**Background**

A state plant-protection service lends spraying equipment to village crews and buys it by tender. Crews now walk the crop with knapsack sprayers. The service wants a battery-powered multirotor crop-spraying drone that one trained operator can carry to the field in a pickup. It expects to place about 3,000 a year. It already owns stocks of six-cell lithium polymer packs and chargers, and these must be used.

**Goals**

- Carry 10 litres (10 kg) of spray liquid.
- Fly for ten minutes from take-off with a full tank.
- Lift at least twice the loaded weight at full power.
- Spread a full tank within five minutes, over a swath of at least 3 m.
- Come down under control if one drive stops.
- Be made ready or packed by one person without tools.

**Constraints**

- Take-off mass with a full tank: 30 kg at most.
- Width ready to fly, over everything that turns: 2.2 m at most.
- Footprint when packed: 1,050 by 950 mm at most.
- Battery packs as owned: 22.2 V, 16 Ah, 190 by 76 by 63 mm, 2 kg each, with a QS10 socket (180 A, 400 A briefly) on a short lead at one end. They are changed at the field's edge after each flight and charged off the machine.
- Exposure to pesticides, liquid fertiliser and dust; rinsed with a garden hose after each day's work.
- Factory cost: 2,500 euros at most, without packs and charger. Bids are ranked on price once the goals are met.

---

**Six rotors inside 2.2 metres**

The liquid weighs 10 kg, and the limit of 30 kg leaves 20 kg for everything else. My estimate for the dry machine is 17 kg, so I size for 27 kg, or 265 N. Lifting twice that takes 530 N.

Four rotors would be cheapest. With 760 mm propellers they fit into about 2.0 m and even have more disc area than six smaller ones. But a machine on four rotors falls when one stops. With six I can stop the opposite rotor too, and the remaining four then carry 66 N each. Eight would do better still, but two more drives, arms and hinges count against the price.

I put six rotors on a 703 mm radius, with 584 mm propellers. Neighbouring discs clear each other by 119 mm, and the span is 2 × (703 + 292) = 1,990 mm.

Hover takes 265 / 6 = 44 N a rotor, at 3,900 rpm and 1.2 N m. The motor bears 1.3 N m continuously, which is a thin margin: a hot-day hover must prove it, or a larger motor goes in. At 6,198 rpm within its peak of 3.4 N m, it gives 111 N, so the six lift 666 N, 2.5 times the weight. At 180 rpm/V on 44.4 V the motor reaches this speed directly, so I need no gearing. Each runs in two 698 bearings, which must be ordered with seals.

Two of the service's packs in series give that 44.4 V and 710 Wh. Hover draws about 3,700 W, so ten minutes take 617 Wh.

**Arms that fold past the nozzles**

Folding the arms down would give the smallest footprint. But a nozzle hangs 265 mm under the arm plane and 374 mm outside the hinge. Swung down on that 458 mm radius, the side nozzles would strike the skids. So the arms fold sideways. Each pivot stands 22 mm beside its arm's axis, and the arm swings 113.7 degrees until its pod's neck lies on the next hinge. With the blades laid back, the machine then covers about 930 by 845 mm.

The hinge takes 111 N × 374 mm = 42 N m at full thrust. A cross pin would need no turning, but its play would show at the rotor. Instead the tube's end piece swings into a 45 mm cradle, open on one side, and a coarse-threaded sleeve screws over both. A cone in the sleeve's nose takes out the play. With the reactions 30 mm apart, the cradle sees about 1.4 kN at each end, and the pivot only guides. An O-ring drags on the tube to stop the sleeve walking back or sliding away, which a vibration test must confirm.

Root, end piece and sleeve are glass-filled nylon mouldings. Milled aluminium would be stiffer, but 18,000 sets a year pay for moulds, and the price target decides. After moulding, only fits and holes are machined: cradle, tube seat, pivot, pin and screw holes, and the sleeve's bore, thread and O-ring groove.

The outer arm is a carbon tube, 30 by 27 mm. Where it leaves the end piece the moment is 111 × 316 = 35 N m, or 38 MPa. The inner arm is an extruded aluminium octagon, 36 mm across flats, because its flats then fix its angle in the body, where a round tube could turn within the play of its bolts. At the outermost body bolt, 62 N m on the drilled section gives about 40 MPa.

The body is two nylon mouldings that close over the arms like a clamp, with three M4 bolts through each arm. Ribs carry the load between the arms, and an ASA canopy covers the electronics.

**Pods and blades**

Each speed controller sits in the pod under its motor, which keeps the phase leads short. The pod's halves are die-cast aluminium, since they carry the controller's heat out; nylon would hold it in. They clamp the tube with four screws. A peg in the lower half enters a hole in the tube, so the rotor's axis is upright without a jig in the field.

The blades are moulded in glass-filled nylon and fold on one M4 screw each. A blade of about 34 g with its mass centre 127 mm out pulls 1.8 kN at full speed. A steel sleeve spreads this over the root, and the screw inside passes it to hub and plate.

Lift is harder on the blade: 55 N acting about 165 mm outside a section of only 20 by 5 mm gives 9 N m. The pull cancels that once the mass centre has risen 5 mm, so the blade must flex to survive. Unflexed, this aerofoil section would see over 200 MPa, about twice what moist nylon bears: the stress when flexed must be worked out, and the root thickened if it fails, before the spin test.

**Tank, packs and spray**

The tank hangs under the body on four leaning legs, which run on down to the skids, so the load passes straight from leg to body. I choose rotomoulded polyethylene. Its mould is cheap for 3,000 a year, and it allows the offset filler neck. The inserts sit in blind pockets, so no fastener reaches the liquid. Tank shrinkage varies, so the four clamps have slots.

The packs lie side by side in a trough in the tank's top, on an aluminium plate whose end stops stand 16 mm above it. They lift over the stops and slide out to the rear. On top of the canopy they would be easier to reach, but they would raise the mass centre and block the satellite receivers.

A spray boom would have to fold too, so the nozzles hang under four of the rotors, at both sides and at the rear. They stand at 352 and 703 mm either side of the middle. The 110-degree tips pass 0.8 L/min each at 3 bar, 3.2 L/min together, within the pump's 5 L/min and 3.5 bar. The drop rods stand in silicone roots, which give way to the crop.

**Leads through the fold**

Two power leads and a signal lead run in a plastic duct inside each inner arm, clear of the bolts, with slack in waves for the fold. All power passes one main plug on a rear leg, and pulling it isolates the drives. I put no fuse in that path: if it opened, the machine would drop. Hover takes 84 A of the plug's 180 A.

**Building it**

Tank, outlet, pump and battery plate come first, then clamps and legs, still loose. The body base goes on the legs, and only then are the clamps pinched, so that nothing is forced. Skids follow. The inner arms are laid in the base with their hinges, and the deck closes over them. Outer arms, pods, spray drops and propellers come next, then electronics, canopy and packs. In service a blade comes off once its hub plate is unscrewed.

**Check against the brief**

- Liquid: 10 litres by design; the volume is to be measured on the first tanks.
- Take-off mass: met at 27 kg, on the estimated dry mass.
- Ten minutes: to be tested. Hover would use 87% of the packs' energy, though the load falls as the tank empties.
- Thrust: to be tested. The drives give 2.5 times the weight for seconds, but the blades must first pass their spin test. All six then draw 360 A, close to the main plug's 400 A limit, and 60 A each, which is the arm connectors' brief limit. Twice the weight takes only 60 × (88 / 111)^1.5 = 42 A, so the current must be capped.
- Full tank within five minutes: met, 10 / 3.2 = 3.1 minutes.
- Swath of 3 m: to be tested, as is evenness across the wide middle gap.
- One drive stopped: to be tested. Four rotors hold the weight, but they cannot tilt the machine and hold its heading independently, so it will turn as it descends. Each also needs about 1.8 N m, above the motor's continuous 1.3 N m, so it must land soon; how soon is to be worked out. If the service, still to be asked, refuses a turning descent, it takes eight rotors.
- Width: met, 1,990 mm.
- Packed footprint: met, about 930 by 845 mm of 1,050 by 950.
- One person, no tools: to be tested. Six sleeves take six turns each, and no arm goes home until the next has swung clear, so the arms are brought round together.
- Owned packs: size, voltage and plug fit. Full thrust draws 360 A from 16 Ah, or 22.5C, and the service must tell me whether its packs bear that. Nothing in the flight path cuts off a flat pack, so the machine must land on low voltage.
- Chemicals and rinsing: to be tested. Pods have gaskets, body leads have grommets, and the speed controllers are potted; the motors are open, and sealed bearings and coated windings and magnets aren't in the parts list yet; both must be added.
- Cost: not costed; this must be done, against 2,500 euros, before a bid. Nylon hinges, sawn and extruded tube, the rotomoulded tank and six identical arms serve it.

design.py (build123d, millimetres) builds the pieces and their assembly, and ends with product, the parts list, where each made piece names the folder of its shop programs. Its other words: bodies: what moves as one, the first standing still; joins: how the copies of a body hold; joints: a tree, each at 0 in the pose drawn; stops: copies that meet at the end of a range; cables: drawn only; order: each copy with the way it comes from, and how far; show: about six seconds of the product at work; carries: the load of its use; yearly: how many are made in a year; spec: the ratings, loads, sizes and flows of such a product; drives: what moves each axis; tools: tool points with their payload; balances: it walks, flies, swims or balances. Part 1 of 4:

FILE: design.py
"""Six-rotor crop sprayer with folding arms and a 10 litre tank."""
import math
from collections import namedtuple
from contextlib import contextmanager
from functools import cache

from build123d import *


# ---------------------------------------------------------------- sizes
ARM_Z = 465  # the plane of the arms above the ground
MOTOR_R = 703
ARM_ANGLES = (0, 60, 120, 180, 240, 300)
NOZZLE_ARMS = (0, 180, 240, 300)
PROPELLER_ANGLES = (-18, 10, 120, 30, -32, -60)
DRAFT, RIB_DRAFT, DIE_DRAFT = 1, 0.6, 3
SHUT_OFF = 3  # the lean of a window's edge, where the mould's halves close on each other
STRETCH = 0.97  # a rubber bore against what it grips
CLEAR = {3: 3.4, 4: 4.5, 5: 5.5, 6: 6.6}  # ISO 273 clearance holes
PITCH = {3: 0.5, 4: 0.7, 5: 0.8, 6: 1, 24: 2}  # ISO 261

# body, about the middle of the arm plane; outlines and ribs are given for one quarter
BODY_R, BODY_WALL, RIB = 164, 2.5, 2.4
BODY_QUARTER = [(BODY_R, 33), (130, 58), (111, 125), (54, 158), (44, 165)]
NOTCH, RIM_RIB_X = [(13, 165), (10, 159)], 28  # fore and aft; the status lamp sits in the rear one
DECK_H, RIB_H, BASE_H, BASE_DRAFT = 27, 24, 32, 3
BODY_FILLET = 1.2  # in the corners between floors, walls, ribs and bosses
WELL_R, CHANNEL_RIB_Y = 56, 20.3
PLATFORM, PLATFORM_H = [(-19, 72), (19, 72), (61.5, 146), (-61.5, 146)], RIB_H
WEB_RIBS = [((57, 34), (86, 34)), ((86, 41), (130, 41)), ((130, 28), (162, 28)), ((86, 20), (86, 41), (61.5, 66)), ((130, 20), (130, 57)),
            ((107, 41), (84.5, 75), (71.5, 83)), ((123, 41), (96, 99), (85, 106)), ((96, 99), (105, 127)), ((78.5, 48.5), (122, 84)),
            ((RIM_RIB_X, 145), (RIM_RIB_X, 163.5))]
SIDE_ARM_RIBS, SLANT_ARM_RIBS = (86, 96, 119, 130), (88, 107, 130, 153)  # the last two leave room for the fillets beside the bolt's boss
ARM_BOLTS = (73, 107, 141)
CANOPY_SCREW_R = 156
CANOPY_SLOT = (4.6, 3.6)  # radial: opposite slots take up 1.6 of unequal shrinkage between canopy and deck
GROMMETS = {"plus": (-10, -127), "minus": (10, -127), "pump": (0, -145), "camera": (0, 118), "left": (-120, -32), "right": (120, -32)}
GROMMET_HOLE, PLUG_HOLE, MAIN_LEAD = 11, 14, 8.5  # the wider hole passes a lug or an XT30 plug; 6 AWG silicone lead
GROMMET_KINDS = {"Grommet": (PLUG_HOLE, [(0, 0, MAIN_LEAD)], ["plus", "minus"]),  # the hole that it fills, its leads as (x, y, d), its places
                 "Pump grommet": (PLUG_HOLE, [(x, y, 2) for x in (-1.8, 1.8) for y in (-1.8, 1.8)], ["pump"]),
                 "Camera grommet": (GROMMET_HOLE, [(-2.8, 0, 2.5), (0.2, 0, 2), (3, 0, 2)], ["camera"]),
                 "Left grommet": (GROMMET_HOLE, [(0, 0, 2.5), (0, -3, 1.5)], ["left"]),
                 "Right grommet": (GROMMET_HOLE, [(0, 0, 2.5)], ["right"])}
DRAIN_D, DRAINS = 3, [(0, 0), (30, 150), (-30, 150), (30, -150), (-30, -150)]
SADDLE_Y, SOCKET_TIE = 22, ((110, 84), (121, 87))  # the outer socket boss is tied to the wall
SOCKET_INSERT_HOLE, SOCKET_INSERT_L = 5.6, 8  # for an M4 insert of 6.3 over the knurl
PLATE_L, PLATE_W, PLATE_T, PLATE_CORNER, PLATE_SCREWS = 124, 76, 2, 5, (51, 30)
CANOPY_WALL, CANOPY_LAP, CANOPY_HEM, CANOPY_SEAT, CANOPY_CORNER = 2, 3.5, 3, 29, 8
CANOPY_RINGS = [(0.975, CANOPY_SEAT + CANOPY_WALL), (0.93, 42), (0.74, 54), (0.42, 74), (0.18, 81)]  # share of the rim's size, height
SEAL_T, SEAL_W = 3, 3.8  # foam, squeezed by a third
TAIL_WINDOW, TAIL_Z, TAIL_BEZEL = [(-4, -10), (4, -10), (8, -2), (8, 10), (-8, 10), (-8, -2)], 17, 1.2

# distribution board
BOARD_FLATS, BOARD_T, BOARD_Z, BOARD_SCREWS, BOARD_HOLE = 104, 3.2, -23.2, (43, 25), 3.2
BOARD_SIDE = 36  # its corners are cut off, so that it lifts out between the plate's posts
STUDS, STUD_HOLE, TERMINAL_D, TERMINAL_H = [(-10, -42), (10, -42)], 7.2, 12, 8
LUG_TOE, FIN_YS, FIN_TOP = 8, (-55.5, -90), -4  # the lugs point along a fin of the base, which parts them and stops them turning
XT60_R, XT30_AT = 28, [(-9, 44), (9, 44)]
XT60, XT30 = (15.5, 8, 8, 7.2), (10, 5, 6, 5)  # Amass: length, width, height of the socket, pitch of the pins

# inner arm and fold; the hinge's stations are measured from the pivot
ARM_FLATS, ARM_WALL, ARM_START, ARM_L = 36, 2, 63, 255
ARM_CORNER = 1.5  # clears the fillets of its seat in the body
ARM_LAND = 4  # the wall behind the hinge's side screws
DUCT, DUCT_WALL = [(2.4, -15.6), (6.4, -15.6), (13.7, -8.3), (13.7, 8.3), (6.4, 15.6), (2.4, 15.6)], 1  # keeps the leads off the bolts and the arm's wall
DUCT_Y, DUCT_STOP_Y = 7.8, 4.4
COLLAR_D, COLLAR_L, COLLAR_RIBS = 52, 18, 36
FOLD_R, FOLD_Y, FOLD_ANGLE = 329, 22, 113.7  # folded, a pod's neck lies on the next hinge
HINGE_FLATS, HINGE_MOUTH, HINGE_FACE, HINGE_SHOULDER = 43, -67, -7, 10
HINGE_BOLTS, HINGE_SIDE_SCREWS, HINGE_SIDE = (-55, -26), (-56, -30), 22.5
HINGE_FLANGE, HINGE_BEAD, BRIDGE_END, BRIDGE_SLOTS = 44.4, 3, 3.5, (-4.2, 0.2)
SOCKET_PLAY = 0.25  # of an arm or leg in its socket
LUG_R, LUG_IN, LUG_OUT, BUSH_D, BUSH_PRESS = 7, 12, 19, 8, 0.02
LOCK_CORE, LOCK_DEPTH, LOCK_PLAY, LOCK_PITCH, LOCK_L, LOCK_TURNS = 42, 1.5, 0.1, 5, 28, 6  # a stub trapezoidal thread 45 x 5
LOCK_FLANK, LOCK_TIP, LOCK_BACKLASH, CRADLE_PLAY = 15, 2, 0.15, 0.1
END_D, END_CONE, END_NOSE, END_NOSE_D, EYE_D, EYE_HALF = 36, 52, 58, 34, 13, 11.8
KEEL_W = 6  # the land that centres the sleeve on the cradle's open side
SLEEVE_D, SLEEVE_L, SLEEVE_FLUTES, SLEEVE_GRIP = 49.5, 55, 24, 37
LOCK_TAKE_UP = 2  # travel left to the sleeve once its cone bears
DRAG_CORD, DRAG_SET, DRAG_GROOVE, DRAG_AT = 1.5, 1.3, 2, 52.7  # the O-ring in the sleeve's nose
TUBE_D, TUBE_BORE, TUBE_L, TUBE_START = 30, 27, 330, -2
GLUE_LINE, TUBE_PIN_D, TUBE_PIN_L, TUBE_PIN_X = 0.1, 3, 6, 28

# pod, about the rotor's axis in the arm plane
POD_R, POD_H, POD_WALL, POD_NECK, POD_NOSE, GATE_LAND = 36, 18, 2.2, -99, 43, 36.2
POD_EARS, EAR_H = [(x, side * 20.5) for x in (-90, -58, 35) for side in (1, -1)], 6
POD_HEEL = 30  # the halves meet only beyond this, so that the four neck screws bear wholly on the tube
PEG_X, PEG_D = -74, 5  # a peg in the base enters the tube's underside
POD_GASKET_T, POD_GASKET_RS, POD_GASKET_YS = 1.5, (32.5, 35.9), (15.1, 17.6)  # foam, squeezed by a third
LENS_X, LENS_W, LENS_H, LENS_L = 39, 24, 10, 9
ROD_SCREW_Y = 20
# motor, from the top of the pod
MOTOR_D, MOTOR_H, MOTOR_SCREW_R, PHASE_HOLE_X, PHASE_HOLE = 69.4, 30, 17.5, -27, 9.5
STATOR_D, STATOR_H, STATOR_Z, STATOR_BORE, SLOTS, MAGNETS = 62, 15, 8, 26, 24, 28
SHAFT_D, BEARING_D, BEARING_W, BEARING_Z = 8, 19, 6, (-2, 18)  # 698 bearings
BALL_CIRCLE, BALL_D = 13.5, 3
BEARING_SEAT, JOURNAL = BEARING_D - 0.008, SHAFT_D - 0.01  # N7 and g6: the shaft slides through the inner rings
WAVE_D, WAVE_SET = 11.4, 0.6  # the wave washer between bell and upper inner ring; lift goes through the clip
BELL_SEAT = BEARING_Z[1] + BEARING_W + WAVE_SET
STATOR_BASE = [(24, -2, 0), (69, 0, 2.5), (42, 2.5, 5.5), (30, 5.5, STATOR_Z), (STATOR_BORE - 0.06, STATOR_Z, 24)]  # diameter, from, to
BASE_BORE, BELL_BORE, FLUX_RING_BORE, PILOT_D = 16, 8.5, 66.4, 14
BELL = [(WAVE_D, BELL_SEAT, 25.5), (34, 25.5, 26.5), (FLUX_RING_BORE - 0.06, 26.5, 29), (MOTOR_D, 29, MOTOR_H), (PILOT_D - 0.04, MOTOR_H, 34)]
BELL_VENT_R, BELL_VENT_D = 25, 10
SHAFT = [(JOURNAL, -5.5, BELL_SEAT), (BELL_BORE + 0.07, BELL_SEAT + 1, 34), (11, 34, 36), (5, 36, 47)]  # the bell's seat is knurled
CLIP_GROOVE_D, CLIP_GROOVE_W, CENTRE_HOLE, LEAD_IN = 6, 0.8, 1.6, 0.3
# propeller, 23 x 8.8 inch
BLADE_PIVOT, BLADE_FOLD, BLADE_STOP, ROOT_R, ROOT_T, BLADE_WASHER_T = 22, 85, 98, 10, 6, 0.8
HUB_W, HUB_BAR, HUB_BLOCK, HUB_PLATE_T, HUB_SCREWS, HUB_COUNTERBORE = 26, 7, 10, 2.5, (6, 9), 3.1
PIVOT_D, PIVOT_PLAY, BLADE_NIP = 6, 0.04, 0.01  # the steel sleeve is this much shorter than root and washers, which hub and plate so clamp
HUB_H = HUB_BAR + ROOT_T + 2 * BLADE_WASHER_T - BLADE_NIP
HUB_PLATE_HOLES = [(-BLADE_PIVOT, 4.1), (0, 5.2), (BLADE_PIVOT, 4.1)]
BLADE_LAND = 0.8  # blunt edges
BLADE_ROWS = [(6, 8, -8, 5, 0, 0), (16, 9.5, -10.5, 5, 1, 0), (32, 12, -21, 4.6, 13, 0), (52, 13, -29, 4.4, 19, 0.2), (85, 14, -27, 4.2, 18, 0.6),
              (125, 14, -24, 3.8, 15, 1.4), (165, 13, -21, 3.3, 12, 2.4), (205, 11, -17, 2.8, 10, 3.7), (240, 8, -14, 2.3, 9, 5), (270, 2, -11, 1.6, 7, 6)]  # station, leading and trailing edge, thickness, pitch angle, rise

# undercarriage; stations on a leg are measured from the skid's axis
SKID_X, SKID_Z, SKID_L = 255, 16, 464
LEG_D, LEG_WALL, LEG_L, LEG_Y, LEG_LEAN = 20, 2, 420, 65, 20
CUSHION_D, CUSHION_L, CUSHION_END = 32, 70, 6
SOCKET_L, SOCKET_FLANGE, SOCKET_SIDE, SOCKET_SCREWS = 58, 4.5, 14.5, [(x, y) for x in (-17, 7) for y in (-19, 19)]
LEG_SCREW = 30  # below the leg's top
TEE_WALL, TEE_HALF, TEE_L, TEE_EAR, TEE_LAND, CLAMP_GAP = 3, 17, 46, 4.5, 14.5, 0.5
TEE_BOLTS = [(x, y) for x in (-16.5, 16.5) for y in (17, 39)]
TANK_BOLT_X, TANK_LUG_T, TANK_CLAMP_L, PINCH_X, PINCH_Z, PINCH_HALF = 146, 4.5, 30, 18, (8, 22), 5.5
TANK_SLOT, TANK_WASHER = (12.6, 7), (12, 6.4, 1.6)  # the slots take up 2.5 a side of the tank's shrinkage; ISO 7089
LEG_TEE_AT, LEG_CLIP_AT, LEG_TEE_X = 368, 376, 24
PLUG_BRACKET_AT, PLUG_Y, PLUG_BRACKET_W, PLUG_BOLT_YS = 355, -36, 14, (19, -19, -53)
MAIN_PLUG, MAIN_PINS, MAIN_WAIST = (36, 18, 30), 18, 1  # QS10, each half; the bracket sits in the socket's waist
PUMP_PLUG = (14, 9, 8)

# tank, in the product's frame; the corners of its right half
TANK_WALL, TANK_EDGE_R, TANK_RIM_R, TANK_ROOT_R = 3, 10, 4, 3
TANK_CORNERS = [(84, -164, 262), (90, -178, 190), (167, -102, 220), (167, 112, 212), (139, -90, 289), (139, 104, 289),
                (104, 196, 212), (84, 160, 284), (52, 24, 120), (52, 156, 120), (112, -56, 165)]
NOSE_CORNERS = [(72, 120, 297), (66, 236, 281), (36, 268, 276), (72, 240, 256), (40, 276, 252), (82, 120, 240), (44, 178, 150), (50, 120, 150)]
NECK_LEAN = 8
FILLER_AT, FILLER_D, FILLER_H, FILLER_PITCH, FILLER_MOUTH = (0, 202, 286), 100, 24, 4, 84
FILLER_GROOVE, FILLER_DEPTH, FILLER_START, FILLER_PLAY = 2.3, 1.2, -16.5, (0.2, 0.6)  # the neck's square thread, with its play on root and crest
OUTLET_AT, SUMP_D, SUMP_H, SUMP_HOLE, OUTLET_D, OUTLET_H = (0, 106, 120), 40, 10, 22, 38, 28
OUTLET_THREAD, OUTLET_CAP_D = 24, 42  # M24x2, in a boss that is spin-welded to the sump
CAP_WALL, CAP_THREAD, GASKET_T, GASKET_SET = 3, 15, 2, 1.6
FILLER_GASKET, OUTLET_GASKET, BREATHER_HOLE = (98.2, 91), (36, 24), 5
UMBRELLA_D, CAP_VENTS, CAP_VENT_R, CAP_VENT_D = 14, 2, 5, 1.5  # the breather's umbrella and the relief holes under it
TROUGH_Z, TROUGH_HALF, TROUGH_END = 256, 96, 122
LEDGE_Z, LEDGE_X, LEDGE_HALF = 226, 130, 19
STRAP_WAY_Z, STRAP_WAY_HALF = 278, 14
PUMP_BAY_Z, PUMP_BAY_HALF, PUMP_BAY_Y = 198, 44, -92
RECESS_DRAFT = 12
TANK_INSERTS, INSERT_FLANGE, STAND_OFF = {4: (7, 9), 6: (10, 10)}, 1.5, 4  # the inserts' blind pockets by thread: width and depth
SPARE_INSERT_X, SPARE_INSERT_RISES = 37, (22, 52)  # up the rear face
TRAY = [(88, -85), (88, 115), (-88, 115), (-88, -85), (-48, -100), (-26, -140), (26, -140), (48, -100)]
TRAY_T, TRAY_SCREWS, TRAY_KNOB = 2, [(-30, 106), (30, 106)], (0, -124)
TRAY_Z = TROUGH_Z + STAND_OFF
PACK, PACK_X, STRAP_YS, STRAP_W, STRAP_T = (76, 190, 63), 39, (-50, 5, 60), 20, 2
PAD_L, PAD_W, PAD_T, PAD_SET, PAD_YS = 150, 14, 2, 1.5, (-75, 83)
LIP_XS, LIP_H, STOP_PAD = (50, 72), 18, (20, 10)  # padded end stops for the packs
LIP_Y = PACK[1] / 2 + PAD_T + 0.5
PUMP_AT, PUMP_FOOT, PUMP_FOOT_T, PUMP_BOLT_X, PUMP_BOLT_ZS = (0, -135, 102), 31, 4, 31, (22, 52)
BRACKET_T, BRACKET_R = 3, 3
PUMP_BRACKET, PUMP_BRACKET_YS = (76, 56, 82), (-18, -44)  # width, flange, web
SENSOR_X, MAIN_TEE_X, SENSOR_SCREWS = 108, 152, (-9, 9)
SENSOR_ARM = [(-8, 82), (-38, 82), (-46, 88), (-124, 88), (-124, 101), (-24, 101)]  # the bracket's web runs on behind the hose

# spray drops, from the arm plane downward
ROD_D, ROD_TOP, ROD_L, ROD_WINDOW = 14, -30, 180, -95
ROOT_FLANGE, ROOT_L = 4, 52
ROOT_BUSH = [(5, 0, 3.5), (9, 3.5, 4.3)]  # the screws tighten on this, not on the silicone
VALVE_Z, NOZZLE_CAP_Z, NOZZLE_TIP_Z = -224, -240, -265
TIP_STRAINER, COLLET_L = (8, 14), 10  # 0.3 mm gauze before a 1 mm slit; the hose goes 16 deep into its push-in collet
HOSE_D, FITTING_D, HOSE_CLIP_R, HOSE_DROP = 8, 13, 520, -22

# masts, aerial and camera
MAST_R, MAST_D, MAST_WALL, MAST_L, MAST_HEAD_D, MAST_HEAD_H = 202, 14, 1, 62, 56, 14
BAND_W, BAND_WALL, BAND_BOLT_Y, BAND_EAR = 16.8, 3, 26, 4
AERIAL_ARM, AERIAL_R, AERIAL_D, AERIAL_L = 240, 215, 6, 82
CAMERA_Y, CAMERA_Z, CAMERA_SCREW_X = 172, -15, 14
CAMERA_BRACKET, CAMERA_BRACKET_Y = (44, 38, 30), 143

# ---------------------------------------------------------------- features
ADD, CUT, KEEP = Mode.ADD, Mode.SUBTRACT, Mode.INTERSECT


def tan(angle):
    return math.tan(math.radians(angle))


def turned(x, y, angle):
    c, s = math.cos(math.radians(angle)), math.sin(math.radians(angle))
    return x * c - y * s, x * s + y * c


def corners(x, y):
    return [(x, y), (-x, y), (-x, -y), (x, -y)]


def oblong(x0, x1, y0, y1):
    return [(x0, y0), (x1, y0), (x1, y1), (x0, y1)]


def octagon(flats):
    return [turned(flats / 2, flats / 2 * tan(22.5), 45 * k) for k in range(8)]


def hexagon(flats):
    return [turned(flats / 2, flats / 2 * tan(30), 60 * k) for k in range(6)]


def grown(points, by):
    """An anticlockwise outline with each side moved outward."""
    out = []
    for a, b, c in zip(points[-1:] + points, points, points[1:] + points[:1]):
        m, n = (Vector(q[1] - p[1], p[0] - q[0]).normalized() for p, q in ((a, b), (b, c)))
        shift = (m + n) * (by / (1 + m.dot(n)))
        out.append((b[0] + shift.X, b[1] + shift.Y))
    return out


def outline(points, radius=0):
    """A sketch through the points, its corners rounded."""
    anticlockwise = sum(p[0] * q[1] - p[1] * q[0] for p, q in zip(points, points[1:] + points[:1])) > 0
    with BuildSketch(mode=Mode.PRIVATE) as sketch:
        Polygon(*points[::1 if anticlockwise else -1], align=None)
        if radius:
            fillet(sketch.vertices(), radius)
    return sketch.face()


def pad(points, z0, z1, draft=0, radius=0, on=Plane.XY):
    """An outline extruded from z0 to z1; it narrows that way by its draft."""
    solid = extrude(outline(points, radius), abs(z1 - z0), taper=draft, mode=Mode.PRIVATE).solid()
    return (solid if z1 > z0 else solid.mirror(Plane.XY)).moved(on.offset(z0).location)


def spun(profile, on=Plane.XY):
    """A profile of (radius, height) revolved about the plane's normal."""
    return revolve(outline(profile).moved(Plane.XZ.location), Axis.Z, mode=Mode.PRIVATE).solid().moved(on.location)


def boss(d, z0, z1, draft=0, at=(0, 0), on=Plane.XY):
    """A round boss or core pin, d across at z0, that narrows toward z1 by its draft."""
    return spun([(0, z0), (d / 2, z0), (d / 2 - abs(z1 - z0) * tan(draft), z1), (0, z1)]).moved(on.location * Pos(*at))


def mitred_pad(points, z0, z1, draft):
    """A drafted pad whose sides meet in one edge at every corner, ready for a fillet."""
    ends = [Pos(0, 0, z0) * outline(points), Pos(0, 0, z1) * outline(grown(points, -abs(z1 - z0) * tan(draft)))]
    return loft(ends, ruled=True, mode=Mode.PRIVATE).solid()


def rib_outline(way, thick):
    """Both sides of a rib through these points."""
    normals = [Vector(b[1] - a[1], a[0] - b[0]).normalized() for a, b in zip(way, way[1:])]
    shifts = [(m + n) * (thick / 2 / (1 + m.dot(n))) for m, n in zip(normals[:1] + normals, normals + normals[-1:])]
    right, left = ([(x + side * shift.X, y + side * shift.Y) for (x, y), shift in zip(way, shifts)] for side in (1, -1))
    return right + left[::-1]


def rib(a, b, thick, z0, z1, draft=RIB_DRAFT):
    """A rib from a to b with its root at z0."""
    return pad(rib_outline([a, b], thick), z0, z1, draft)


def creases(solid, inside):
    """The sharp edges of a solid: its inside corners, or else its outside ones."""
    beside, found = {}, ShapeList()
    for face in solid.faces():
        for edge in face.edges():
            if edge in beside:
                bend = face.normal_at(edge @ 0.5).cross(beside[edge].normal_at(edge @ 0.5)).dot(edge % 0.5)
                if (-bend if inside else bend) > 0.02:
                    found.append(edge)
            beside[edge] = face
    return found


def rounded_core(core, radius, mouth):
    """The core of a pocket that opens at this height, with its floor and its corners rounded."""
    return core.fillet(radius, [edge for edge in creases(core, False) if abs((edge @ 0.5).Z - mouth) > 0.01])


def block(x0, x1, y0, y1, z0, z1):
    return pad(oblong(x0, x1, y0, y1), z0, z1)


def crested(flats):
    """An octagon whose two upright sides lean in from the parting."""
    ring, crest = octagon(flats), flats / 2 + flats / 2 * tan(22.5) * tan(1.5)
    return [(crest, 0), *ring[:4], (-crest, 0), *ring[4:]]


def swept(points, d, bend):
    """A round section swept along straights with bends between them."""
    with BuildLine(mode=Mode.PRIVATE) as way:
        FilletPolyline(*points, radius=bend)
    with BuildSketch(Plane(points[0], z_dir=Vector(points[1]) - Vector(points[0])), mode=Mode.PRIVATE) as section:
        Circle(d / 2)
    return sweep(section.sketch, way.wire(), mode=Mode.PRIVATE).solid()


def stepped(steps, lead_in=LEAD_IN):
    """The outside of a turned piece as (radius, height), with a lead-in at each end."""
    points = [(d / 2, z) for d, z0, z1 in steps for z in (z0, z1)]
    (r0, z0), (r1, z1) = points[0], points[-1]
    return [(r0 - lead_in, z0), (r0, z0 + lead_in), *points[1:-1], (r1, z1 - lead_in), (r1 - lead_in, z1)]


def ring(d, bore, z0, z1, on=Plane.XY):
    return spun(oblong(bore / 2, d / 2, z0, z1), on)


def seating_ribs(tube, width, z0, z1):
    """Four straight ribs that seat a tube in a drafted socket."""
    return [Rot(Z=a) * block((tube + SOCKET_PLAY) / 2, tube, -width / 2, width / 2, z0, z1) for a in (0, 90, 180, 270)]


Drilled = namedtuple("Drilled", "at along d depth tapped sink", defaults=[False, 0])
UP, DOWN = (0, 0, 1), (0, 0, -1)


def drill(holes):
    """Cuts the holes that a jig drills after the piece is formed."""
    if holes:
        add([boss(hole.d, 0, hole.depth, on=Plane(hole.at, z_dir=hole.along)) for hole in holes], mode=CUT)
        for hole in holes:
            if hole.sink:
                add(boss(hole.sink, 0, (hole.sink - hole.d) / 2 + 0.1, 45, on=Plane(hole.at, z_dir=hole.along)), mode=CUT)


def thread_turns(section, pitch, start, turns):
    """A section of (radius, height) swept along a right-hand helix, one solid for each turn."""
    turn = Solid.sweep(outline(section).moved(Plane.XZ.location), Edge.make_helix(pitch, pitch, section[0][0]), is_frenet=True)
    return [Pos(0, 0, start + k * pitch) * turn for k in range(turns)]


def thread_form(r0, r1, tip, flank):
    """A tooth from radius r0 out to its tip at r1."""
    foot = tip / 2 + (r1 - r0) * tan(flank)
    return [(r0, -foot), (r1, -tip / 2), (r1, tip / 2), (r0, foot)]


InsideThread = namedtuple("InsideThread", "bore depth pitch mouth first relief tip flank")


def cut_inside_thread(t):
    """An inside thread from its mouth to its relief, chamfered to the root at both; first is the height of the groove's middle on +x."""
    root = t.bore / 2 + t.depth
    add([boss(t.bore, t.mouth, t.relief[0]), boss(2 * root + 0.2, *t.relief)], mode=CUT)
    add([boss(2 * (root + LEAD_IN), t.mouth, t.mouth + 3, 45), boss(2 * root + 0.2, t.relief[0], t.relief[0] - 3, 45)], mode=CUT)
    for turn in thread_turns(thread_form(t.bore / 2 - 0.5, root, t.tip, t.flank), t.pitch, t.first, math.ceil((t.relief[0] - t.first) / t.pitch + 0.3)):
        add(turn, mode=CUT)


# ---------------------------------------------------------------- body
BODY, PLAIN_BODY = ([(sx * x, sy * y) for sx, sy in corners(1, 1) for x, y in quarter[::sx * sy]] for quarter in (BODY_QUARTER + NOTCH, BODY_QUARTER))
CANOPY_RIM, SKIRT_DRAFT = grown(PLAIN_BODY, CANOPY_LAP), 2
TAIL = Plane(Pos(0, (TAIL_Z - CANOPY_HEM) * tan(SKIRT_DRAFT) - NOTCH[0][1] - CANOPY_LAP - 1, TAIL_Z) * Rot(X=90 - SKIRT_DRAFT))
SEAL_OUTLINES = (grown(BODY, 0.2), 5), (grown(BODY, 0.2 - SEAL_W), 3)
BOLT_SEAT = ARM_FLATS / 2 + BODY_WALL
LEAD_WINDOW, WELL = ARM_FLATS - 2 * ARM_WALL, hexagon(2 * WELL_R + 1)
FLOOR = BODY_WALL - BASE_H
LEG_TOP_X = SKID_X - (ARM_Z - BASE_H - SKID_Z) * tan(LEG_LEAN)
SOCKET_INSERTS = [(sx * (LEG_TOP_X + x), sy * LEG_Y + y) for sx, sy in corners(1, 1) for x, y in SOCKET_SCREWS]
CAMERA_INSERTS = [(side * CAMERA_SCREW_X, CAMERA_BRACKET_Y) for side in (1, -1)]
DECK_CABLE_HOLES = [GROMMETS["left"], GROMMETS["right"]]


def channel(flats, r0, r1):
    return pad(crested(flats), r0, r1, on=Plane.YZ)


def arm_seat(flats, r0, r1, side=1):
    """The upper or lower half of an arm's way through the body."""
    foot = flats / 2 + (flats / 2 * tan(22.5) + 2) * tan(SHUT_OFF)
    return pad([(y, side * z) for y, z in ((foot, -2), *octagon(flats)[:4], (-foot, -2))], r0, r1, radius=BODY_FILLET, on=Plane.YZ)


def deck_channels():
    """The arms' seats, each with a window for its leads into the well."""
    return [Rot(Z=a) * way for a in ARM_ANGLES for way in (arm_seat(ARM_FLATS, ARM_START, BODY_R + 5), arm_seat(LEAD_WINDOW, WELL_R - 1, ARM_START))]


def deck_hollows():
    """The cores of the platforms and of the plate's posts, which open toward the base."""
    platform = rounded_core(pad(grown(PLATFORM, -BODY_WALL), -1, PLATFORM_H - BODY_WALL, DRAFT), BODY_FILLET, -1)
    return [platform, Rot(Z=180) * platform] + [boss(4, -1, 13, DRAFT, at) for at in corners(*PLATE_SCREWS)]


def deck_room(floor):
    """The room between the rim and the well's wall, down to this height."""
    return mitred_pad(grown(BODY, -BODY_WALL - 0.2), DECK_H, floor, RIB_DRAFT) - pad(hexagon(2 * WELL_R + 7), 0, DECK_H, RIB_DRAFT)


def deck_bosses():
    """For one arm's bolts and for the canopy's screw."""
    return [*(boss(13, 15, RIB_H + 2, DRAFT, (r, 0)) for r in ARM_BOLTS), boss(8.4, 15, CANOPY_SEAT, DRAFT, (CANOPY_SCREW_R, 0)), rib((CANOPY_SCREW_R, 0), (BODY_R - 1, 0), 7, 15, DECK_H)]


def deck_pockets():
    """What ribs, arm channels and platforms leave of the deck's room."""
    with BuildPart(mode=Mode.PRIVATE) as room:
        add(deck_room(BODY_WALL))
        split(bisect_by=Plane.XY.offset(RIB_H), keep=Keep.BOTTOM)
        with PolarLocations(0, 6):  # arm channels
            add(channel(2 * BOLT_SEAT, WELL_R + 1, BODY_R - 1), mode=CUT)
            add([rib((WELL_R + 1, y), (BODY_R - 1, y), RIB, 1, RIB_H) for y in (-CHANNEL_RIB_Y, 0, CHANNEL_RIB_Y)], mode=CUT)
            add(deck_bosses(), mode=CUT)
        add([Rot(Z=a) * rib((r, -CHANNEL_RIB_Y), (r, CHANNEL_RIB_Y), RIB, 1, RIB_H) for a in ARM_ANGLES for r in (SLANT_ARM_RIBS if a % 180 else SIDE_ARM_RIBS)], mode=CUT)
        add([mitred_pad(rib_outline([(sx * x, sy * y) for x, y in way], RIB), 1, RIB_H, RIB_DRAFT) for sx, sy in corners(1, 1) for way in WEB_RIBS], mode=CUT)
        with PolarLocations(0, 2):  # flat decks for the electronics
            add(pad(PLATFORM, 0, PLATFORM_H, DRAFT), mode=CUT)
    return [rounded_core(pocket, BODY_FILLET, RIB_H) for pocket in room.solids()]


def make_body_deck():
    with BuildPart() as part:
        add(pad(BODY, 0, DECK_H, RIB_DRAFT))
        add(deck_room(RIB_H), mode=CUT)
        with PolarLocations(0, 6):
            add(deck_bosses())
        add(pad(WELL, DECK_H, 0, RIB_DRAFT, BODY_FILLET + 0.3), mode=CUT)
        with Locations(*corners(*PLATE_SCREWS)):
            add(boss(8, 0, DECK_H, RIB_DRAFT))
        add([rib((x, y), (1.12 * x, 1.1 * y), 4, 0, DECK_H) for x, y in corners(*PLATE_SCREWS)])
        add([boss(2.4, DECK_H, DECK_H - 10, RIB_DRAFT, at) for at in corners(*PLATE_SCREWS)], mode=CUT)
        add(deck_channels() + deck_hollows(), mode=CUT)
        with PolarLocations(0, 6):
            add([boss(8.4, DECK_H, BOLT_SEAT, DRAFT, (r, 0)) for r in ARM_BOLTS] + [boss(CLEAR[4], 0, BOLT_SEAT, 0, (r, 0)) for r in ARM_BOLTS], mode=CUT)
            add(boss(4, CANOPY_SEAT, CANOPY_SEAT - 7.5, 0, (CANOPY_SCREW_R, 0)), mode=CUT)
            add(rib((ARM_START - 4, DUCT_STOP_Y), (ARM_START - 0.2, DUCT_STOP_Y), 2, ARM_FLATS / 2 - 1, 13.5))  # stops the lead duct
        add([boss(GROMMET_HOLE, 0, BODY_WALL, 0, at) for at in DECK_CABLE_HOLES], mode=CUT)
        add(rib((0, 5 - NOTCH[1][1]), (0, -NOTCH[0][1]), 2.1, DECK_H, DECK_H - 2), mode=CUT)  # the lamp's lead passes under the seal
        add(deck_pockets(), mode=CUT)
    return part.part


def base_hollows():
    """What opens downward: nut pockets and the holes for inserts."""
    pockets = [Rot(Z=a) * Pos(r, 0) * pad(hexagon(7.4), -BASE_H, -BOLT_SEAT, RIB_DRAFT) for a in ARM_ANGLES for r in ARM_BOLTS]
    return pockets + [boss(SOCKET_INSERT_HOLE, -BASE_H, SOCKET_INSERT_L + 1.5 - BASE_H, 0, at) for at in SOCKET_INSERTS] + [boss(4, -BASE_H, 7.5 - BASE_H, 0, at) for at in CAMERA_INSERTS]


def base_pockets():
    """What ribs and bosses leave of the base's room, rounded along the floor and up each corner."""
    with BuildPart(mode=Mode.PRIVATE) as room:
        add(mitred_pad(grown(BODY, -BODY_WALL - 0.2), 0, FLOOR, BASE_DRAFT))
        with PolarLocations(0, 6):  # saddles and bolt columns under the arms
            add([rib((ARM_START, y), (BODY_R, y), RIB, FLOOR - 1, 0) for y in (-SADDLE_Y, SADDLE_Y)], mode=CUT)
            add([rib((r, -SADDLE_Y), (r, SADDLE_Y), RIB, FLOOR - 1, 0) for r in ARM_BOLTS], mode=CUT)
            add([boss(13.5, FLOOR - 1, 0, DRAFT, (r, 0)) for r in ARM_BOLTS], mode=CUT)
        add([boss(12.6, FLOOR - 1, 12 - BASE_H, DRAFT, at) for at in SOCKET_INSERTS] + [boss(8, FLOOR - 1, 10 - BASE_H, DRAFT, at) for at in CAMERA_INSERTS], mode=CUT)
        add([rib(SOCKET_INSERTS[k + a], SOCKET_INSERTS[k + b], RIB, FLOOR - 1, 11 - BASE_H) for k in (0, 4, 8, 12) for a, b in ((0, 1), (1, 3), (3, 2), (2, 0))], mode=CUT)
        add([rib((x, y), (x, math.copysign(SADDLE_Y, y)), RIB, FLOOR - 1, 11 - BASE_H) for x, y in SOCKET_INSERTS if abs(y) < LEG_Y], mode=CUT)
        add([rib(*[(sx * x, sy * y) for x, y in SOCKET_TIE], 5.5, FLOOR - 1, 11 - BASE_H) for sx, sy in corners(1, 1)], mode=CUT)
        add(rib(*[(0, y) for y in FIN_YS], RIB, FLOOR - 1, FIN_TOP), mode=CUT)
        with Locations(*corners(*BOARD_SCREWS)):
            add(boss(7, FLOOR - 1, BOARD_Z, DRAFT), mode=CUT)
    return [pocket.fillet(BODY_FILLET, [edge for edge in creases(pocket, False) if edge.bounding_box().min.Z < FLOOR + 0.01]) for pocket in room.solids()]


def make_body_base():  # the body is parted at the arm plane
    with BuildPart() as part:
        add(pad(BODY, 0, -BASE_H, BASE_DRAFT))
        fillet(part.faces().sort_by(Axis.Z)[0].edges(), 3)
        add(base_pockets(), mode=CUT)
        with Locations(*corners(*BOARD_SCREWS)):
            add(boss(2.4, BOARD_Z, BOARD_Z - 7.2, RIB_DRAFT), mode=CUT)
        with PolarLocations(0, 6):
            add(arm_seat(ARM_FLATS, ARM_START, BODY_R + 5, -1), mode=CUT)
            add([boss(CLEAR[4], 0, -BOLT_SEAT, 0, (r, 0)) for r in ARM_BOLTS], mode=CUT)
        add(base_hollows() + [boss(hole, -BASE_H, FLOOR, 0, GROMMETS[name]) for hole, _, names in GROMMET_KINDS.values() for name in names], mode=CUT)
        add([boss(DRAIN_D, -BASE_H, FLOOR, 0, at) for at in DRAINS], mode=CUT)
    return part.part


def canopy_body(inset=0):
    """The canopy's outside, or with an inset the room under it."""
    seat = CANOPY_SEAT + CANOPY_WALL - inset
    rim = outline(CANOPY_RIM, CANOPY_CORNER)
    slim = (1, 0.6, 0.3, 0.3, 0.1)  # how much of the inset acts sideways at each ring
    rings = [Pos(0, 0, z - inset) * rim.scale(share - inset * k / BODY_R, about=(0, 0, 0)) for (share, z), k in zip(CANOPY_RINGS, slim)]
    with BuildPart(mode=Mode.PRIVATE) as part:
        loft(rings[:2], ruled=True)
        loft(rings[1:])
        with PolarLocations(0, 6):  # scoops for the screws
            add(pad(grown(oblong(CANOPY_SCREW_R - 10, BODY_R + 20, -11, 11), inset), seat + 30, seat, 8, 9 + inset), mode=CUT)
        add(pad(grown(CANOPY_RIM, 1 - inset), CANOPY_HEM - inset, seat, SKIRT_DRAFT, CANOPY_CORNER + 1 - inset))
    return part.part


def canopy_arches():
    """The arches in the skirt that clear the collars."""
    half = COLLAR_D / 2
    arch = [(-half - 3, 0), (half + 3, 0), (half - 1, 16), (13, DECK_H), (-13, DECK_H), (1 - half, 16)]
    return [Rot(Z=a) * pad(arch, BODY_R - 2, BODY_R + 8, on=Plane.YZ) for a in ARM_ANGLES]


def tail_window(out=1):
    return pad(TAIL_WINDOW, -CANOPY_WALL - 0.5, out, radius=1.5, on=TAIL)


def make_canopy():
    (_, rim), (half, back) = NOTCH
    lands = [pad(oblong(-half - grow, half + grow, back - grow, rim + 0.3), CANOPY_SEAT + 20, CANOPY_SEAT, draft) for grow, draft in ((2.2, RIB_DRAFT), (0, -RIB_DRAFT))]
    room = canopy_body(CANOPY_WALL)
    room = room.fillet(CANOPY_WALL / 2, creases(room, False).filter_by_position(Axis.Z, CANOPY_SEAT - 1, CANOPY_RINGS[2][1]))
    with BuildPart() as part:
        add(canopy_body())
        fillet(creases(part.part, True), CANOPY_WALL / 2)
        fillet(creases(part.part, False).filter_by_position(Axis.Z, CANOPY_SEAT, CANOPY_SEAT + CANOPY_WALL + 0.01), CANOPY_WALL)
        add(room - [Rot(Z=a) * (lands[0] - lands[1]) for a in (0, 180)], mode=CUT)  # ribs press the seal round the notches
        add([*canopy_arches(), tail_window()], mode=CUT)
        with BuildSketch(Plane.XY.offset(CANOPY_SEAT)):
            with PolarLocations(CANOPY_SCREW_R, 6):
                SlotOverall(*CANOPY_SLOT)
        extrude(amount=CANOPY_WALL, mode=CUT)
    return part.part


def make_tail_lens():
    with BuildPart() as part:
        add(pad(grown(TAIL_WINDOW, TAIL_BEZEL), 0, 1, 10, 2.5))
        add(pad(grown(TAIL_WINDOW, -0.1), 0, -1.5, 2, 1.5))
    return part.part


def make_canopy_seal():
    with BuildPart() as part:
        with BuildSketch():
            add(outline(*SEAL_OUTLINES[0]))
            add(outline(*SEAL_OUTLINES[1]), mode=CUT)
        extrude(amount=SEAL_T)
    return part.part


def make_controller_plate():
    with BuildPart() as part:
        with BuildSketch():
            RectangleRounded(PLATE_L, PLATE_W, PLATE_CORNER)
            with Locations(*corners(*PLATE_SCREWS)):
                Circle(CLEAR[3] / 2, mode=CUT)
        extrude(amount=PLATE_T)
    return part.part


def board_outline():
    return [turned(BOARD_FLATS / 2, side * BOARD_SIDE / 2, a) for a in ARM_ANGLES for side in (-1, 1)]


def make_distribution_board():
    with BuildPart() as part:
        with BuildSketch():
            Polygon(*board_outline(), align=None)
            with Locations(*corners(*BOARD_SCREWS)):
                Circle(BOARD_HOLE / 2, mode=CUT)
            with Locations(*STUDS):
                Circle(STUD_HOLE / 2, mode=CUT)
            with PolarLocations(XT60_R, 6), GridLocations(0, XT60[3], 1, 2):
                Circle(2.25, mode=CUT)
            with Locations(*XT30_AT), GridLocations(0, XT30[3], 1, 2):
                Circle(0.9, mode=CUT)
        extrude(amount=BOARD_T)
    return part.part


def angle_bracket(width, flange, web, flange_holes, web_holes, d, arm=(), arm_holes=()):
    """A sheet bent once: the flange lies on z = 0 toward -y, the web rises with its outside at y = 0."""
    with BuildPart() as part:
        with BuildSketch(Plane.YZ) as section:
            Polygon((-flange, 0), (0, 0), (0, web), (-BRACKET_T, web), (-BRACKET_T, BRACKET_T), (-flange, BRACKET_T), align=None)
            fillet(section.vertices().sort_by_distance((0, 0))[0], BRACKET_R + BRACKET_T)
            fillet(section.vertices().sort_by_distance((-BRACKET_T, BRACKET_T))[0], BRACKET_R)
        extrude(amount=width / 2, both=True)
        if arm:
            add(pad(arm, 0, BRACKET_T, on=Plane.XZ))
            drill([Drilled((x, 0, z), (0, -1, 0), CLEAR[3], BRACKET_T) for x, z in arm_holes])
        drill([Drilled((x, y, 0), UP, d, BRACKET_T) for x, y in flange_holes] + [Drilled((x, 0, z), (0, -1, 0), d, BRACKET_T) for x, z in web_holes])
    return part.part


CAMERA_ANGLE = (*CAMERA_BRACKET, [(x, y - CAMERA_Y) for x, y in CAMERA_INSERTS], [(x, CAMERA_Z + BASE_H + BRACKET_T) for x, y in CAMERA_INSERTS], CLEAR[3])


def make_camera_bracket():
    return angle_bracket(*CAMERA_ANGLE)


# ---------------------------------------------------------------- masts
BAND_TOP = ARM_FLATS / 2 + BAND_WALL


def band_sides(width):
    """What lies between the leaning sides of a clamp's half."""
    return pad(corners(width / 2, 70), CLAMP_GAP, 30, SHUT_OFF)


def arm_band():
    """Half of a clamp round the inner arm."""
    with BuildPart(mode=Mode.PRIVATE) as part:
        add(channel(2 * BAND_TOP, -BAND_W, BAND_W))
        add(block(-BAND_W, BAND_W, -40, 40, 0, BAND_EAR))
        add(pad(corners(BAND_W / 2 + 0.1, BAND_BOLT_Y + 5), CLAMP_GAP, BAND_TOP, DRAFT, 4), mode=KEEP)
        add(band_sides(BAND_W), mode=KEEP)
        add(channel(ARM_FLATS, -BAND_W, BAND_W), mode=CUT)
        with Locations((0, BAND_BOLT_Y), (0, -BAND_BOLT_Y)):
            Hole(CLEAR[3] / 2)
    return part.part


def make_mast_foot():
    with BuildPart() as part:
        add(arm_band())
        add(boss(MAST_D - 2 * MAST_WALL - 0.1, BAND_TOP, BAND_TOP + 12, RIB_DRAFT))
        add(boss(7, 0, BAND_TOP + 10, DRAFT), mode=CUT)
    return part.part


def make_clamp_strap():
    with BuildPart() as part:
        add(arm_band())
        add(boss(AERIAL_D + 5, BAND_TOP, BAND_TOP + 5, DRAFT))
        add(boss(AERIAL_D + 0.2, BAND_TOP + 5, BAND_TOP - 1, RIB_DRAFT), mode=CUT)
    return part.part


MAST_HOLES = [Drilled((0, -MAST_D / 2, 20), (0, 1, 0), 6, 5)]  # the receiver's lead leaves here


def make_mast_tube():
    with BuildPart() as part:
        add(ring(MAST_D, MAST_D - 2 * MAST_WALL, 0, MAST_L))
        drill(MAST_HOLES)
    return part.part


PUCK_D, PUCK_SEAT = 48, 8
MAST_HEAD_ROOM = [(3.4, -10), (3.7, 2), (7, 2.2), (21, 6), (22, PUCK_SEAT), (PUCK_D / 2 + 0.3, PUCK_SEAT), (MAST_HEAD_D / 2 - 2, MAST_HEAD_H)]


def make_mast_head():
    spigot = MAST_D / 2 - MAST_WALL - 0.05
    with BuildPart() as part:
        add(spun([*MAST_HEAD_ROOM, (MAST_HEAD_D / 2, MAST_HEAD_H), (26, 6.5), (22, 4), (MAST_D / 2 + 0.5, 0), (spigot, 0), (spigot - 0.1, -10)]))
    return part.part


# ---------------------------------------------------------------- arms and folds
ARM_END = ARM_START + ARM_L - FOLD_R
DUCT_L = ARM_L - 0.5
ARM_HOLES = [Drilled((r - ARM_START, 0, ARM_FLATS / 2), DOWN, CLEAR[4], ARM_FLATS + 3) for r in (*ARM_BOLTS, *(FOLD_R + x for x in HINGE_BOLTS))]
ARM_HOLES += [Drilled((FOLD_R + x - ARM_START, side * ARM_FLATS / 2, 0), (0, -side, 0), 3, ARM_LAND + 4, True) for x in HINGE_SIDE_SCREWS for side in (1, -1)]
ARM_BORE = [turned(x, y, a) for a in (0, 180) for x, y in ((ARM_FLATS / 2 - ARM_LAND, 3), *octagon(ARM_FLATS - 2 * ARM_WALL)[:4], (ARM_LAND - ARM_FLATS / 2, 3))]


def make_inner_arm():
    with BuildPart() as part:
        with BuildSketch(Plane.YZ):
            add(outline(octagon(ARM_FLATS), ARM_CORNER))
            Polygon(*ARM_BORE, align=None, mode=CUT)
        extrude(amount=ARM_L)
        drill(ARM_HOLES)
    return part.part


def make_lead_duct():
    with BuildPart() as part:
        with BuildSketch(Plane.YZ):
            Polygon(*DUCT, align=None)
            Polygon(*grown(DUCT, -DUCT_WALL), align=None, mode=CUT)
        extrude(amount=DUCT_L)
    return part.part


def make_root_collar():
    with BuildPart() as part:
        add(spun([(0, 0), (COLLAR_D / 2, 0), (COLLAR_D / 2 - 0.5, COLLAR_L - 3), (COLLAR_D / 2 - 3, COLLAR_L), (0, COLLAR_L)]))
        with BuildSketch():
            Polygon(*octagon(STRETCH * ARM_FLATS), align=None)
            with PolarLocations(COLLAR_D / 2, COLLAR_RIBS, 180 / COLLAR_RIBS):
                Rectangle(3, 1.8)
        extrude(amount=COLLAR_L, mode=CUT)
    return part.part


HINGE_HOLES = [Drilled((x, 0, HINGE_FLATS / 2), DOWN, CLEAR[4], HINGE_FLATS + 3) for x in HINGE_BOLTS]
HINGE_HOLES += [Drilled((x, side * HINGE_SIDE, 0), (0, -side, 0), CLEAR[3], 7) for x in HINGE_SIDE_SCREWS for side in (1, -1)]
PIVOT_HOLE = [Drilled((0, FOLD_Y, LUG_OUT), DOWN, BUSH_D, 2 * LUG_OUT + 4)]
CRADLE_END, CRADLE_LIP, LUG_TAIL, THREAD_START = HINGE_SHOULDER + LOCK_L, 6, -25, 1


def hinge_socket():
    """The core for the inner arm's end; it leaves a straight rib under each screw."""
    depth = ARM_END - HINGE_MOUTH
    core = pad(octagon(ARM_FLATS + 0.5 + 2 * depth * tan(RIB_DRAFT)), HINGE_MOUTH, ARM_END, RIB_DRAFT)
    return Plane.YZ * (core - seating_ribs(ARM_FLATS, 7, HINGE_MOUTH - 1, ARM_END + 1))


def lead_way():
    return boss(28, HINGE_FACE, ARM_END, 3, on=Plane.YZ)


def cradle_room(milled=False):
    """The seat of the tube's end, open toward the pivot: cored with draft, then milled straight."""
    with BuildPart(mode=Mode.PRIVATE) as room:
        with BuildSketch(Plane.YZ.offset(CRADLE_END)):
            SlotCenterPoint((FOLD_Y / 2, 0), (0, 0), END_D + (CRADLE_PLAY if milled else -0.3))
        extrude(amount=HINGE_FACE - CRADLE_END, taper=0 if milled else RIB_DRAFT)
        add(pad(oblong(CRADLE_LIP, 45, -30, 30), CRADLE_END, HINGE_FACE, RIB_DRAFT, on=Plane.YZ))
    return room.part

# The 45 mm cradle, hooped by the sleeve, takes the 42 N m of full thrust at 18 MPa in its 3 mm wall; the pivot only guides the fold.
def make_hinge_root(holes=HINGE_HOLES + PIVOT_HOLE, milled=True):
    r, shoulder, top, inner = LOCK_CORE / 2, HINGE_SHOULDER - LOCK_TAKE_UP, HINGE_FLANGE / 2, FOLD_Y - LUG_R
    ridge = thread_form(r - 0.3, r + LOCK_DEPTH, LOCK_TIP - LOCK_BACKLASH, LOCK_FLANK)
    lug = [(0, FOLD_Y + LUG_R), (LUG_TAIL + 5, FOLD_Y + LUG_R), (LUG_TAIL, FOLD_Y), (LUG_TAIL, 8), (HINGE_FACE, 8), (HINGE_FACE, inner), (0, inner)]
    bridge = [(4, END_D / 2 + 0.3), (inner - 0.5, END_D / 2 + 0.3), (inner - 0.5, LUG_IN), (inner + 1.5, LUG_IN), (inner + 1.5, LUG_OUT + 1), (inner - 0.5, top), (4, top)]
    with BuildPart() as part:
        add(channel(HINGE_FLATS, HINGE_MOUTH, shoulder))
        add([channel(HINGE_FLANGE, HINGE_FACE, shoulder), channel(HINGE_FLANGE, HINGE_MOUTH, HINGE_MOUTH + HINGE_BEAD)])
        add(boss(LOCK_CORE, shoulder, CRADLE_END, on=Plane.YZ))
        chamfer(part.faces().sort_by(Axis.X)[-1].edges(), 0.5)
        for turn in thread_turns(ridge, LOCK_PITCH, HINGE_SHOULDER + THREAD_START, LOCK_TURNS - 1):
            add(Plane.YZ * turn)
        add(cradle_room(milled), mode=CUT)
        add(block(ARM_END, HINGE_FACE, inner, FOLD_Y + LUG_R, -LUG_IN, LUG_IN))
        for side in (1, -1):  # ribbed lugs, each tied to the cradle's lip by a slotted bridge
            add([pad(lug, side * LUG_IN, side * LUG_OUT, DRAFT), boss(2 * LUG_R + 0.4, side * LUG_IN, side * LUG_OUT, DRAFT, (0, FOLD_Y))])
            add(pad([(y, side * z) for y, z in bridge], HINGE_FACE - 0.5, BRIDGE_END, RIB_DRAFT, on=Plane.YZ))
            add([rib((x, 1), (x, inner - 2), 2.2, side * (top + 0.1), side * (top - 2), 3) for x in BRIDGE_SLOTS], mode=CUT)
            add([pad(pocket, side * LUG_OUT, side * (LUG_IN + 3), 3) for pocket in ([(-14, 17), (-3.8, 17), (-6.5, 20.5), (-6.5, 27), (-14, 27)], [(-16, 16.5), (-16, 27), (-19, 27), (-23, 21.5), (-23, 16.5)])], mode=CUT)
        add(rib((HINGE_FACE - 1, 2), (LUG_TAIL + 3, 14), 2.4, LUG_OUT - 0.2, top + 0.3, 3))
        add([boss(8, -HINGE_SIDE, HINGE_SIDE, 0, (x, 0), Plane.XZ) for x in HINGE_SIDE_SCREWS])
        add(boss(14, 0, HINGE_FLATS / 2 + 0.6, 0, (sum(HINGE_BOLTS) / 2, 0)))
        add(hinge_socket(), mode=CUT)
        add([lead_way(), boss(BUSH_D - 1, -LUG_OUT, LUG_OUT, 0, (0, FOLD_Y))], mode=CUT)
        drill(holes)
    return part.part


TUBE_PIN_HOLE = [Drilled((TUBE_PIN_X, LOCK_CORE / 2, 0), (0, -1, 0), TUBE_PIN_D + GLUE_LINE, 9)]


def tube_seat():
    """The core for the carbon tube and the leads; it leaves stock for boring."""
    mouth = TUBE_D / 2 - 0.1
    return spun([(0, HINGE_FACE), (13, HINGE_FACE), (13.2, TUBE_START), (mouth - (END_NOSE - TUBE_START) * tan(RIB_DRAFT), TUBE_START), (mouth, END_NOSE), (0, END_NOSE)], Plane.YZ)


def make_tube_end(holes=PIVOT_HOLE + TUBE_PIN_HOLE, bored=True):
    keel = [(17, 0), (LOCK_CORE / 2, 0), (LOCK_CORE / 2, CRADLE_END - 3), (17, CRADLE_END + 6)]
    with BuildPart() as part:
        add(spun([(0, HINGE_FACE), (END_D / 2 - 1.2, HINGE_FACE), (END_D / 2, 0), (END_D / 2, END_CONE), (END_NOSE_D / 2, END_NOSE), (0, END_NOSE)], Plane.YZ))
        add(spun(keel, Plane.YZ) & block(0, END_CONE, 0, FOLD_Y, -KEEL_W / 2, KEEL_W / 2))
        for side in (1, -1):  # the eye
            add([boss(EYE_D, 0, side * EYE_HALF, DRAFT, (0, FOLD_Y)), rib((0, 10), (0, FOLD_Y), 4.4, 0, side * EYE_HALF, DRAFT)])
        add([tube_seat()] + [boss(BUSH_D - 0.7, side * EYE_HALF, 0, DRAFT, (0, FOLD_Y)) for side in (1, -1)], mode=CUT)
        if bored:
            add(boss(TUBE_D + 2 * GLUE_LINE, TUBE_START, END_NOSE, on=Plane.YZ), mode=CUT)
        drill(holes)
    return part.part


SLEEVE_THREAD = InsideThread(LOCK_CORE + 2 * LOCK_PLAY, LOCK_DEPTH, LOCK_PITCH, 0, THREAD_START - LOCK_PITCH, (LOCK_L + 1, LOCK_L + 8), LOCK_TIP, LOCK_FLANK)
SLEEVE_LIP = END_NOSE - HINGE_SHOULDER + LOCK_TAKE_UP + 0.3
SLEEVE_ROOM = [(SLEEVE_THREAD.bore / 2 - 0.2, 0), (20.2, SLEEVE_GRIP), (END_D / 2, END_CONE - HINGE_SHOULDER),
               (END_NOSE_D / 2, END_NOSE - HINGE_SHOULDER), (END_NOSE_D / 2 - 0.1, SLEEVE_LIP), (TUBE_D / 2 + 0.3, SLEEVE_LIP), (TUBE_D / 2 + 0.2, SLEEVE_L)]


def make_lock_sleeve(threaded=True):
    r = SLEEVE_D / 2
    with BuildPart() as part:
        add(spun([(0, 0), (r, 0), (r - 0.45, SLEEVE_GRIP + 0.5), (22.6, 40.5), (20.6, SLEEVE_L - 4), (20, SLEEVE_L - 4), (19.4, SLEEVE_L), (0, SLEEVE_L)]))
        with PolarLocations(0, SLEEVE_FLUTES):
            add(rib((r - 1.5, 0), (r + 0.8, 0), 3.8, 0, SLEEVE_GRIP))
        add(spun([(0, 0), *SLEEVE_ROOM, (0, SLEEVE_L)]), mode=CUT)
        if threaded:
            cut_inside_thread(SLEEVE_THREAD)
            add(boss(TUBE_D + 2 * DRAG_SET, DRAG_AT - DRAG_GROOVE / 2, DRAG_AT + DRAG_GROOVE / 2), mode=CUT)
    return part.part


def make_outer_arm():
    with BuildPart() as part:
        add(ring(TUBE_D, TUBE_BORE, 0, TUBE_L, Plane.YZ))
        drill([Drilled((TUBE_PIN_X - TUBE_START, TUBE_D / 2, 0), (0, -1, 0), TUBE_PIN_D + GLUE_LINE, 3),  # drilled in one jig: they set the rotor's axis upright
               Drilled((TUBE_L + PEG_X - TUBE_STOP, 0, -TUBE_D / 2), UP, PEG_D, 3)])
    return part.part


# ---------------------------------------------------------------- pods, motors and propellers
TUBE_STOP = FOLD_R + TUBE_START + TUBE_L - MOTOR_R
MOTOR_SCREWS = [turned(MOTOR_SCREW_R, 0, a) for a in (45, 135, 225, 315)]
PHASE_LEADS = [(*turned(2.2, 0, a), 3.4) for a in (0, 120, 240)]
POD_TOP_HOLES = [Drilled((x, y, EAR_H), DOWN, CLEAR[3], EAR_H + 2) for x, y in POD_EARS] + [Drilled((x, y, POD_H), DOWN, CLEAR[3], 5) for x, y in MOTOR_SCREWS]
POD_BASE_HOLES = [Drilled((x, y, EAR_H + 1), DOWN, 3, EAR_H + 5, True) for x, y in POD_EARS] + [Drilled((0, side * ROD_SCREW_Y, POD_H), DOWN, 3, 11, True) for side in (1, -1)]
POD_BASE_HOLES += [Drilled((-29, 0, POD_H), DOWN, 2.5, 5)]  # drain


def pod_hollows():
    """The room for the controller, the tube's seat, the clamp's gap, and the slot and window for the lens."""
    seat = [(0, POD_NECK - 2), (TUBE_D / 2, POD_NECK - 2), (TUBE_D / 2, TUBE_STOP), (13, TUBE_STOP + 0.3), (13, -25), (0, -25)]
    return [boss(2 * (POD_R - POD_WALL), 0, POD_H - POD_WALL, DIE_DRAFT), spun(seat, Plane.YZ), block(POD_NECK - 1, POD_HEEL, -POD_R - 1, POD_R + 1, 0, CLAMP_GAP),
            pad(oblong(25, POD_NOSE + 2, -LENS_W / 2 - 0.4, LENS_W / 2 + 0.4), 0, LENS_H / 2 + 0.1, DIE_DRAFT),
            pad(oblong(LENS_X - 0.4, LENS_X + 1.9, -LENS_W / 2 - 2, LENS_W / 2 + 2), 0, LENS_H / 2 + 1.6, DIE_DRAFT)]


def pod_half(ear):
    """Either half of the pod, its parting on z = 0."""
    with BuildPart(mode=Mode.PRIVATE) as part:
        add(boss(2 * POD_R, 0, POD_H, DIE_DRAFT))
        fillet(part.edges().sort_by(Axis.Z)[-1], 2.5)
        add(channel(35, POD_NECK, -20) & pad(oblong(POD_NECK, 0, -30, 30), 0, POD_H, 2))
        add(pad(oblong(20, POD_NOSE, -16.5, 16.5), 0, 8.8, DIE_DRAFT))
        add(pad(corners(7, GATE_LAND), 0, 2.5, 1))  # flats where the gate is trimmed
        for x, y in POD_EARS:
            add(pad(oblong(x - 4.4, x + 4.4, *sorted((y * 0.4, y * 1.22))), 0, ear, DIE_DRAFT, 4))
        add(pod_hollows(), mode=CUT)
    return part.part


def make_pod_top(holes=POD_TOP_HOLES):
    with BuildPart() as part:
        add(pod_half(EAR_H))
        add(boss(STATOR_BASE[0][0] + 0.5, POD_H, POD_H - POD_WALL, DIE_DRAFT), mode=CUT)
        add(boss(PHASE_HOLE + 1.8, POD_H, POD_H - POD_WALL, DIE_DRAFT, (PHASE_HOLE_X, 0)), mode=CUT)
        drill(holes)
    return part.part


def make_pod_base(holes=POD_BASE_HOLES):
    with BuildPart() as part:
        add(pod_half(EAR_H + 1))
        add(boss(PEG_D - 0.05, TUBE_D / 2 + 0.2, TUBE_BORE / 2, DIE_DRAFT, (PEG_X, 0)))
        add([boss(7.4, POD_H - 1, POD_H - 7, DIE_DRAFT, (0, side * ROD_SCREW_Y)) for side in (1, -1)])
        add([rib((side * x, -half), (side * x, half), 2.2, POD_H - 1, POD_H + 2, 5) for side in (1, -1) for x, half in ((15, 26), (20, 23), (25, 18))])  # cooling ribs
        drill(holes)
    return part.part


def make_pod_gasket():
    with BuildPart() as part:
        with BuildSketch():
            Circle(POD_GASKET_RS[1])
            add(outline(oblong(POD_NECK + 0.5, 0, *POD_GASKET_YS)))
            Circle(POD_GASKET_RS[0], mode=CUT)
            add(outline(oblong(POD_NECK, POD_HEEL, POD_GASKET_YS[0], POD_R)), mode=KEEP)
        extrude(amount=POD_GASKET_T)
    return part.part


STATOR_BASE_HOLES = [Drilled((x, y, 0), UP, 3, 9, True) for x, y in MOTOR_SCREWS] + [Drilled((PHASE_HOLE_X, 0, 0), UP, PHASE_HOLE, 6)]
BELL_HOLES = [Drilled((x, y, MOTOR_H), DOWN, 3, 9, True) for x, y in corners(*HUB_SCREWS)]
BELL_HOLES += [Drilled((*turned(BELL_VENT_R, 0, a + 30), MOTOR_H), DOWN, BELL_VENT_D, 8) for a in ARM_ANGLES]


def make_stator_base():
    low, high, r = BEARING_Z[0], BEARING_Z[1] + BEARING_W, BEARING_SEAT / 2
    bore = [(r + LEAD_IN, high), (r, high - LEAD_IN), (r, high - BEARING_W), (BASE_BORE / 2, high - BEARING_W),
            (BASE_BORE / 2, low + BEARING_W), (r, low + BEARING_W), (r, low + LEAD_IN), (r + LEAD_IN, low)]
    with BuildPart() as part:
        with BuildSketch(Plane.XZ):
            Polygon(*stepped(STATOR_BASE), *bore, align=None)
        revolve()
        drill(STATOR_BASE_HOLES)
    return part.part


def make_motor_bell():
    low, high, r = BELL[0][1], BELL[-1][2], BELL_BORE / 2
    with BuildPart() as part:
        with BuildSketch(Plane.XZ):
            Polygon(*stepped(BELL), (r + LEAD_IN, high), (r, high - LEAD_IN), (r, low), align=None)
        revolve()
        drill(BELL_HOLES)
    return part.part
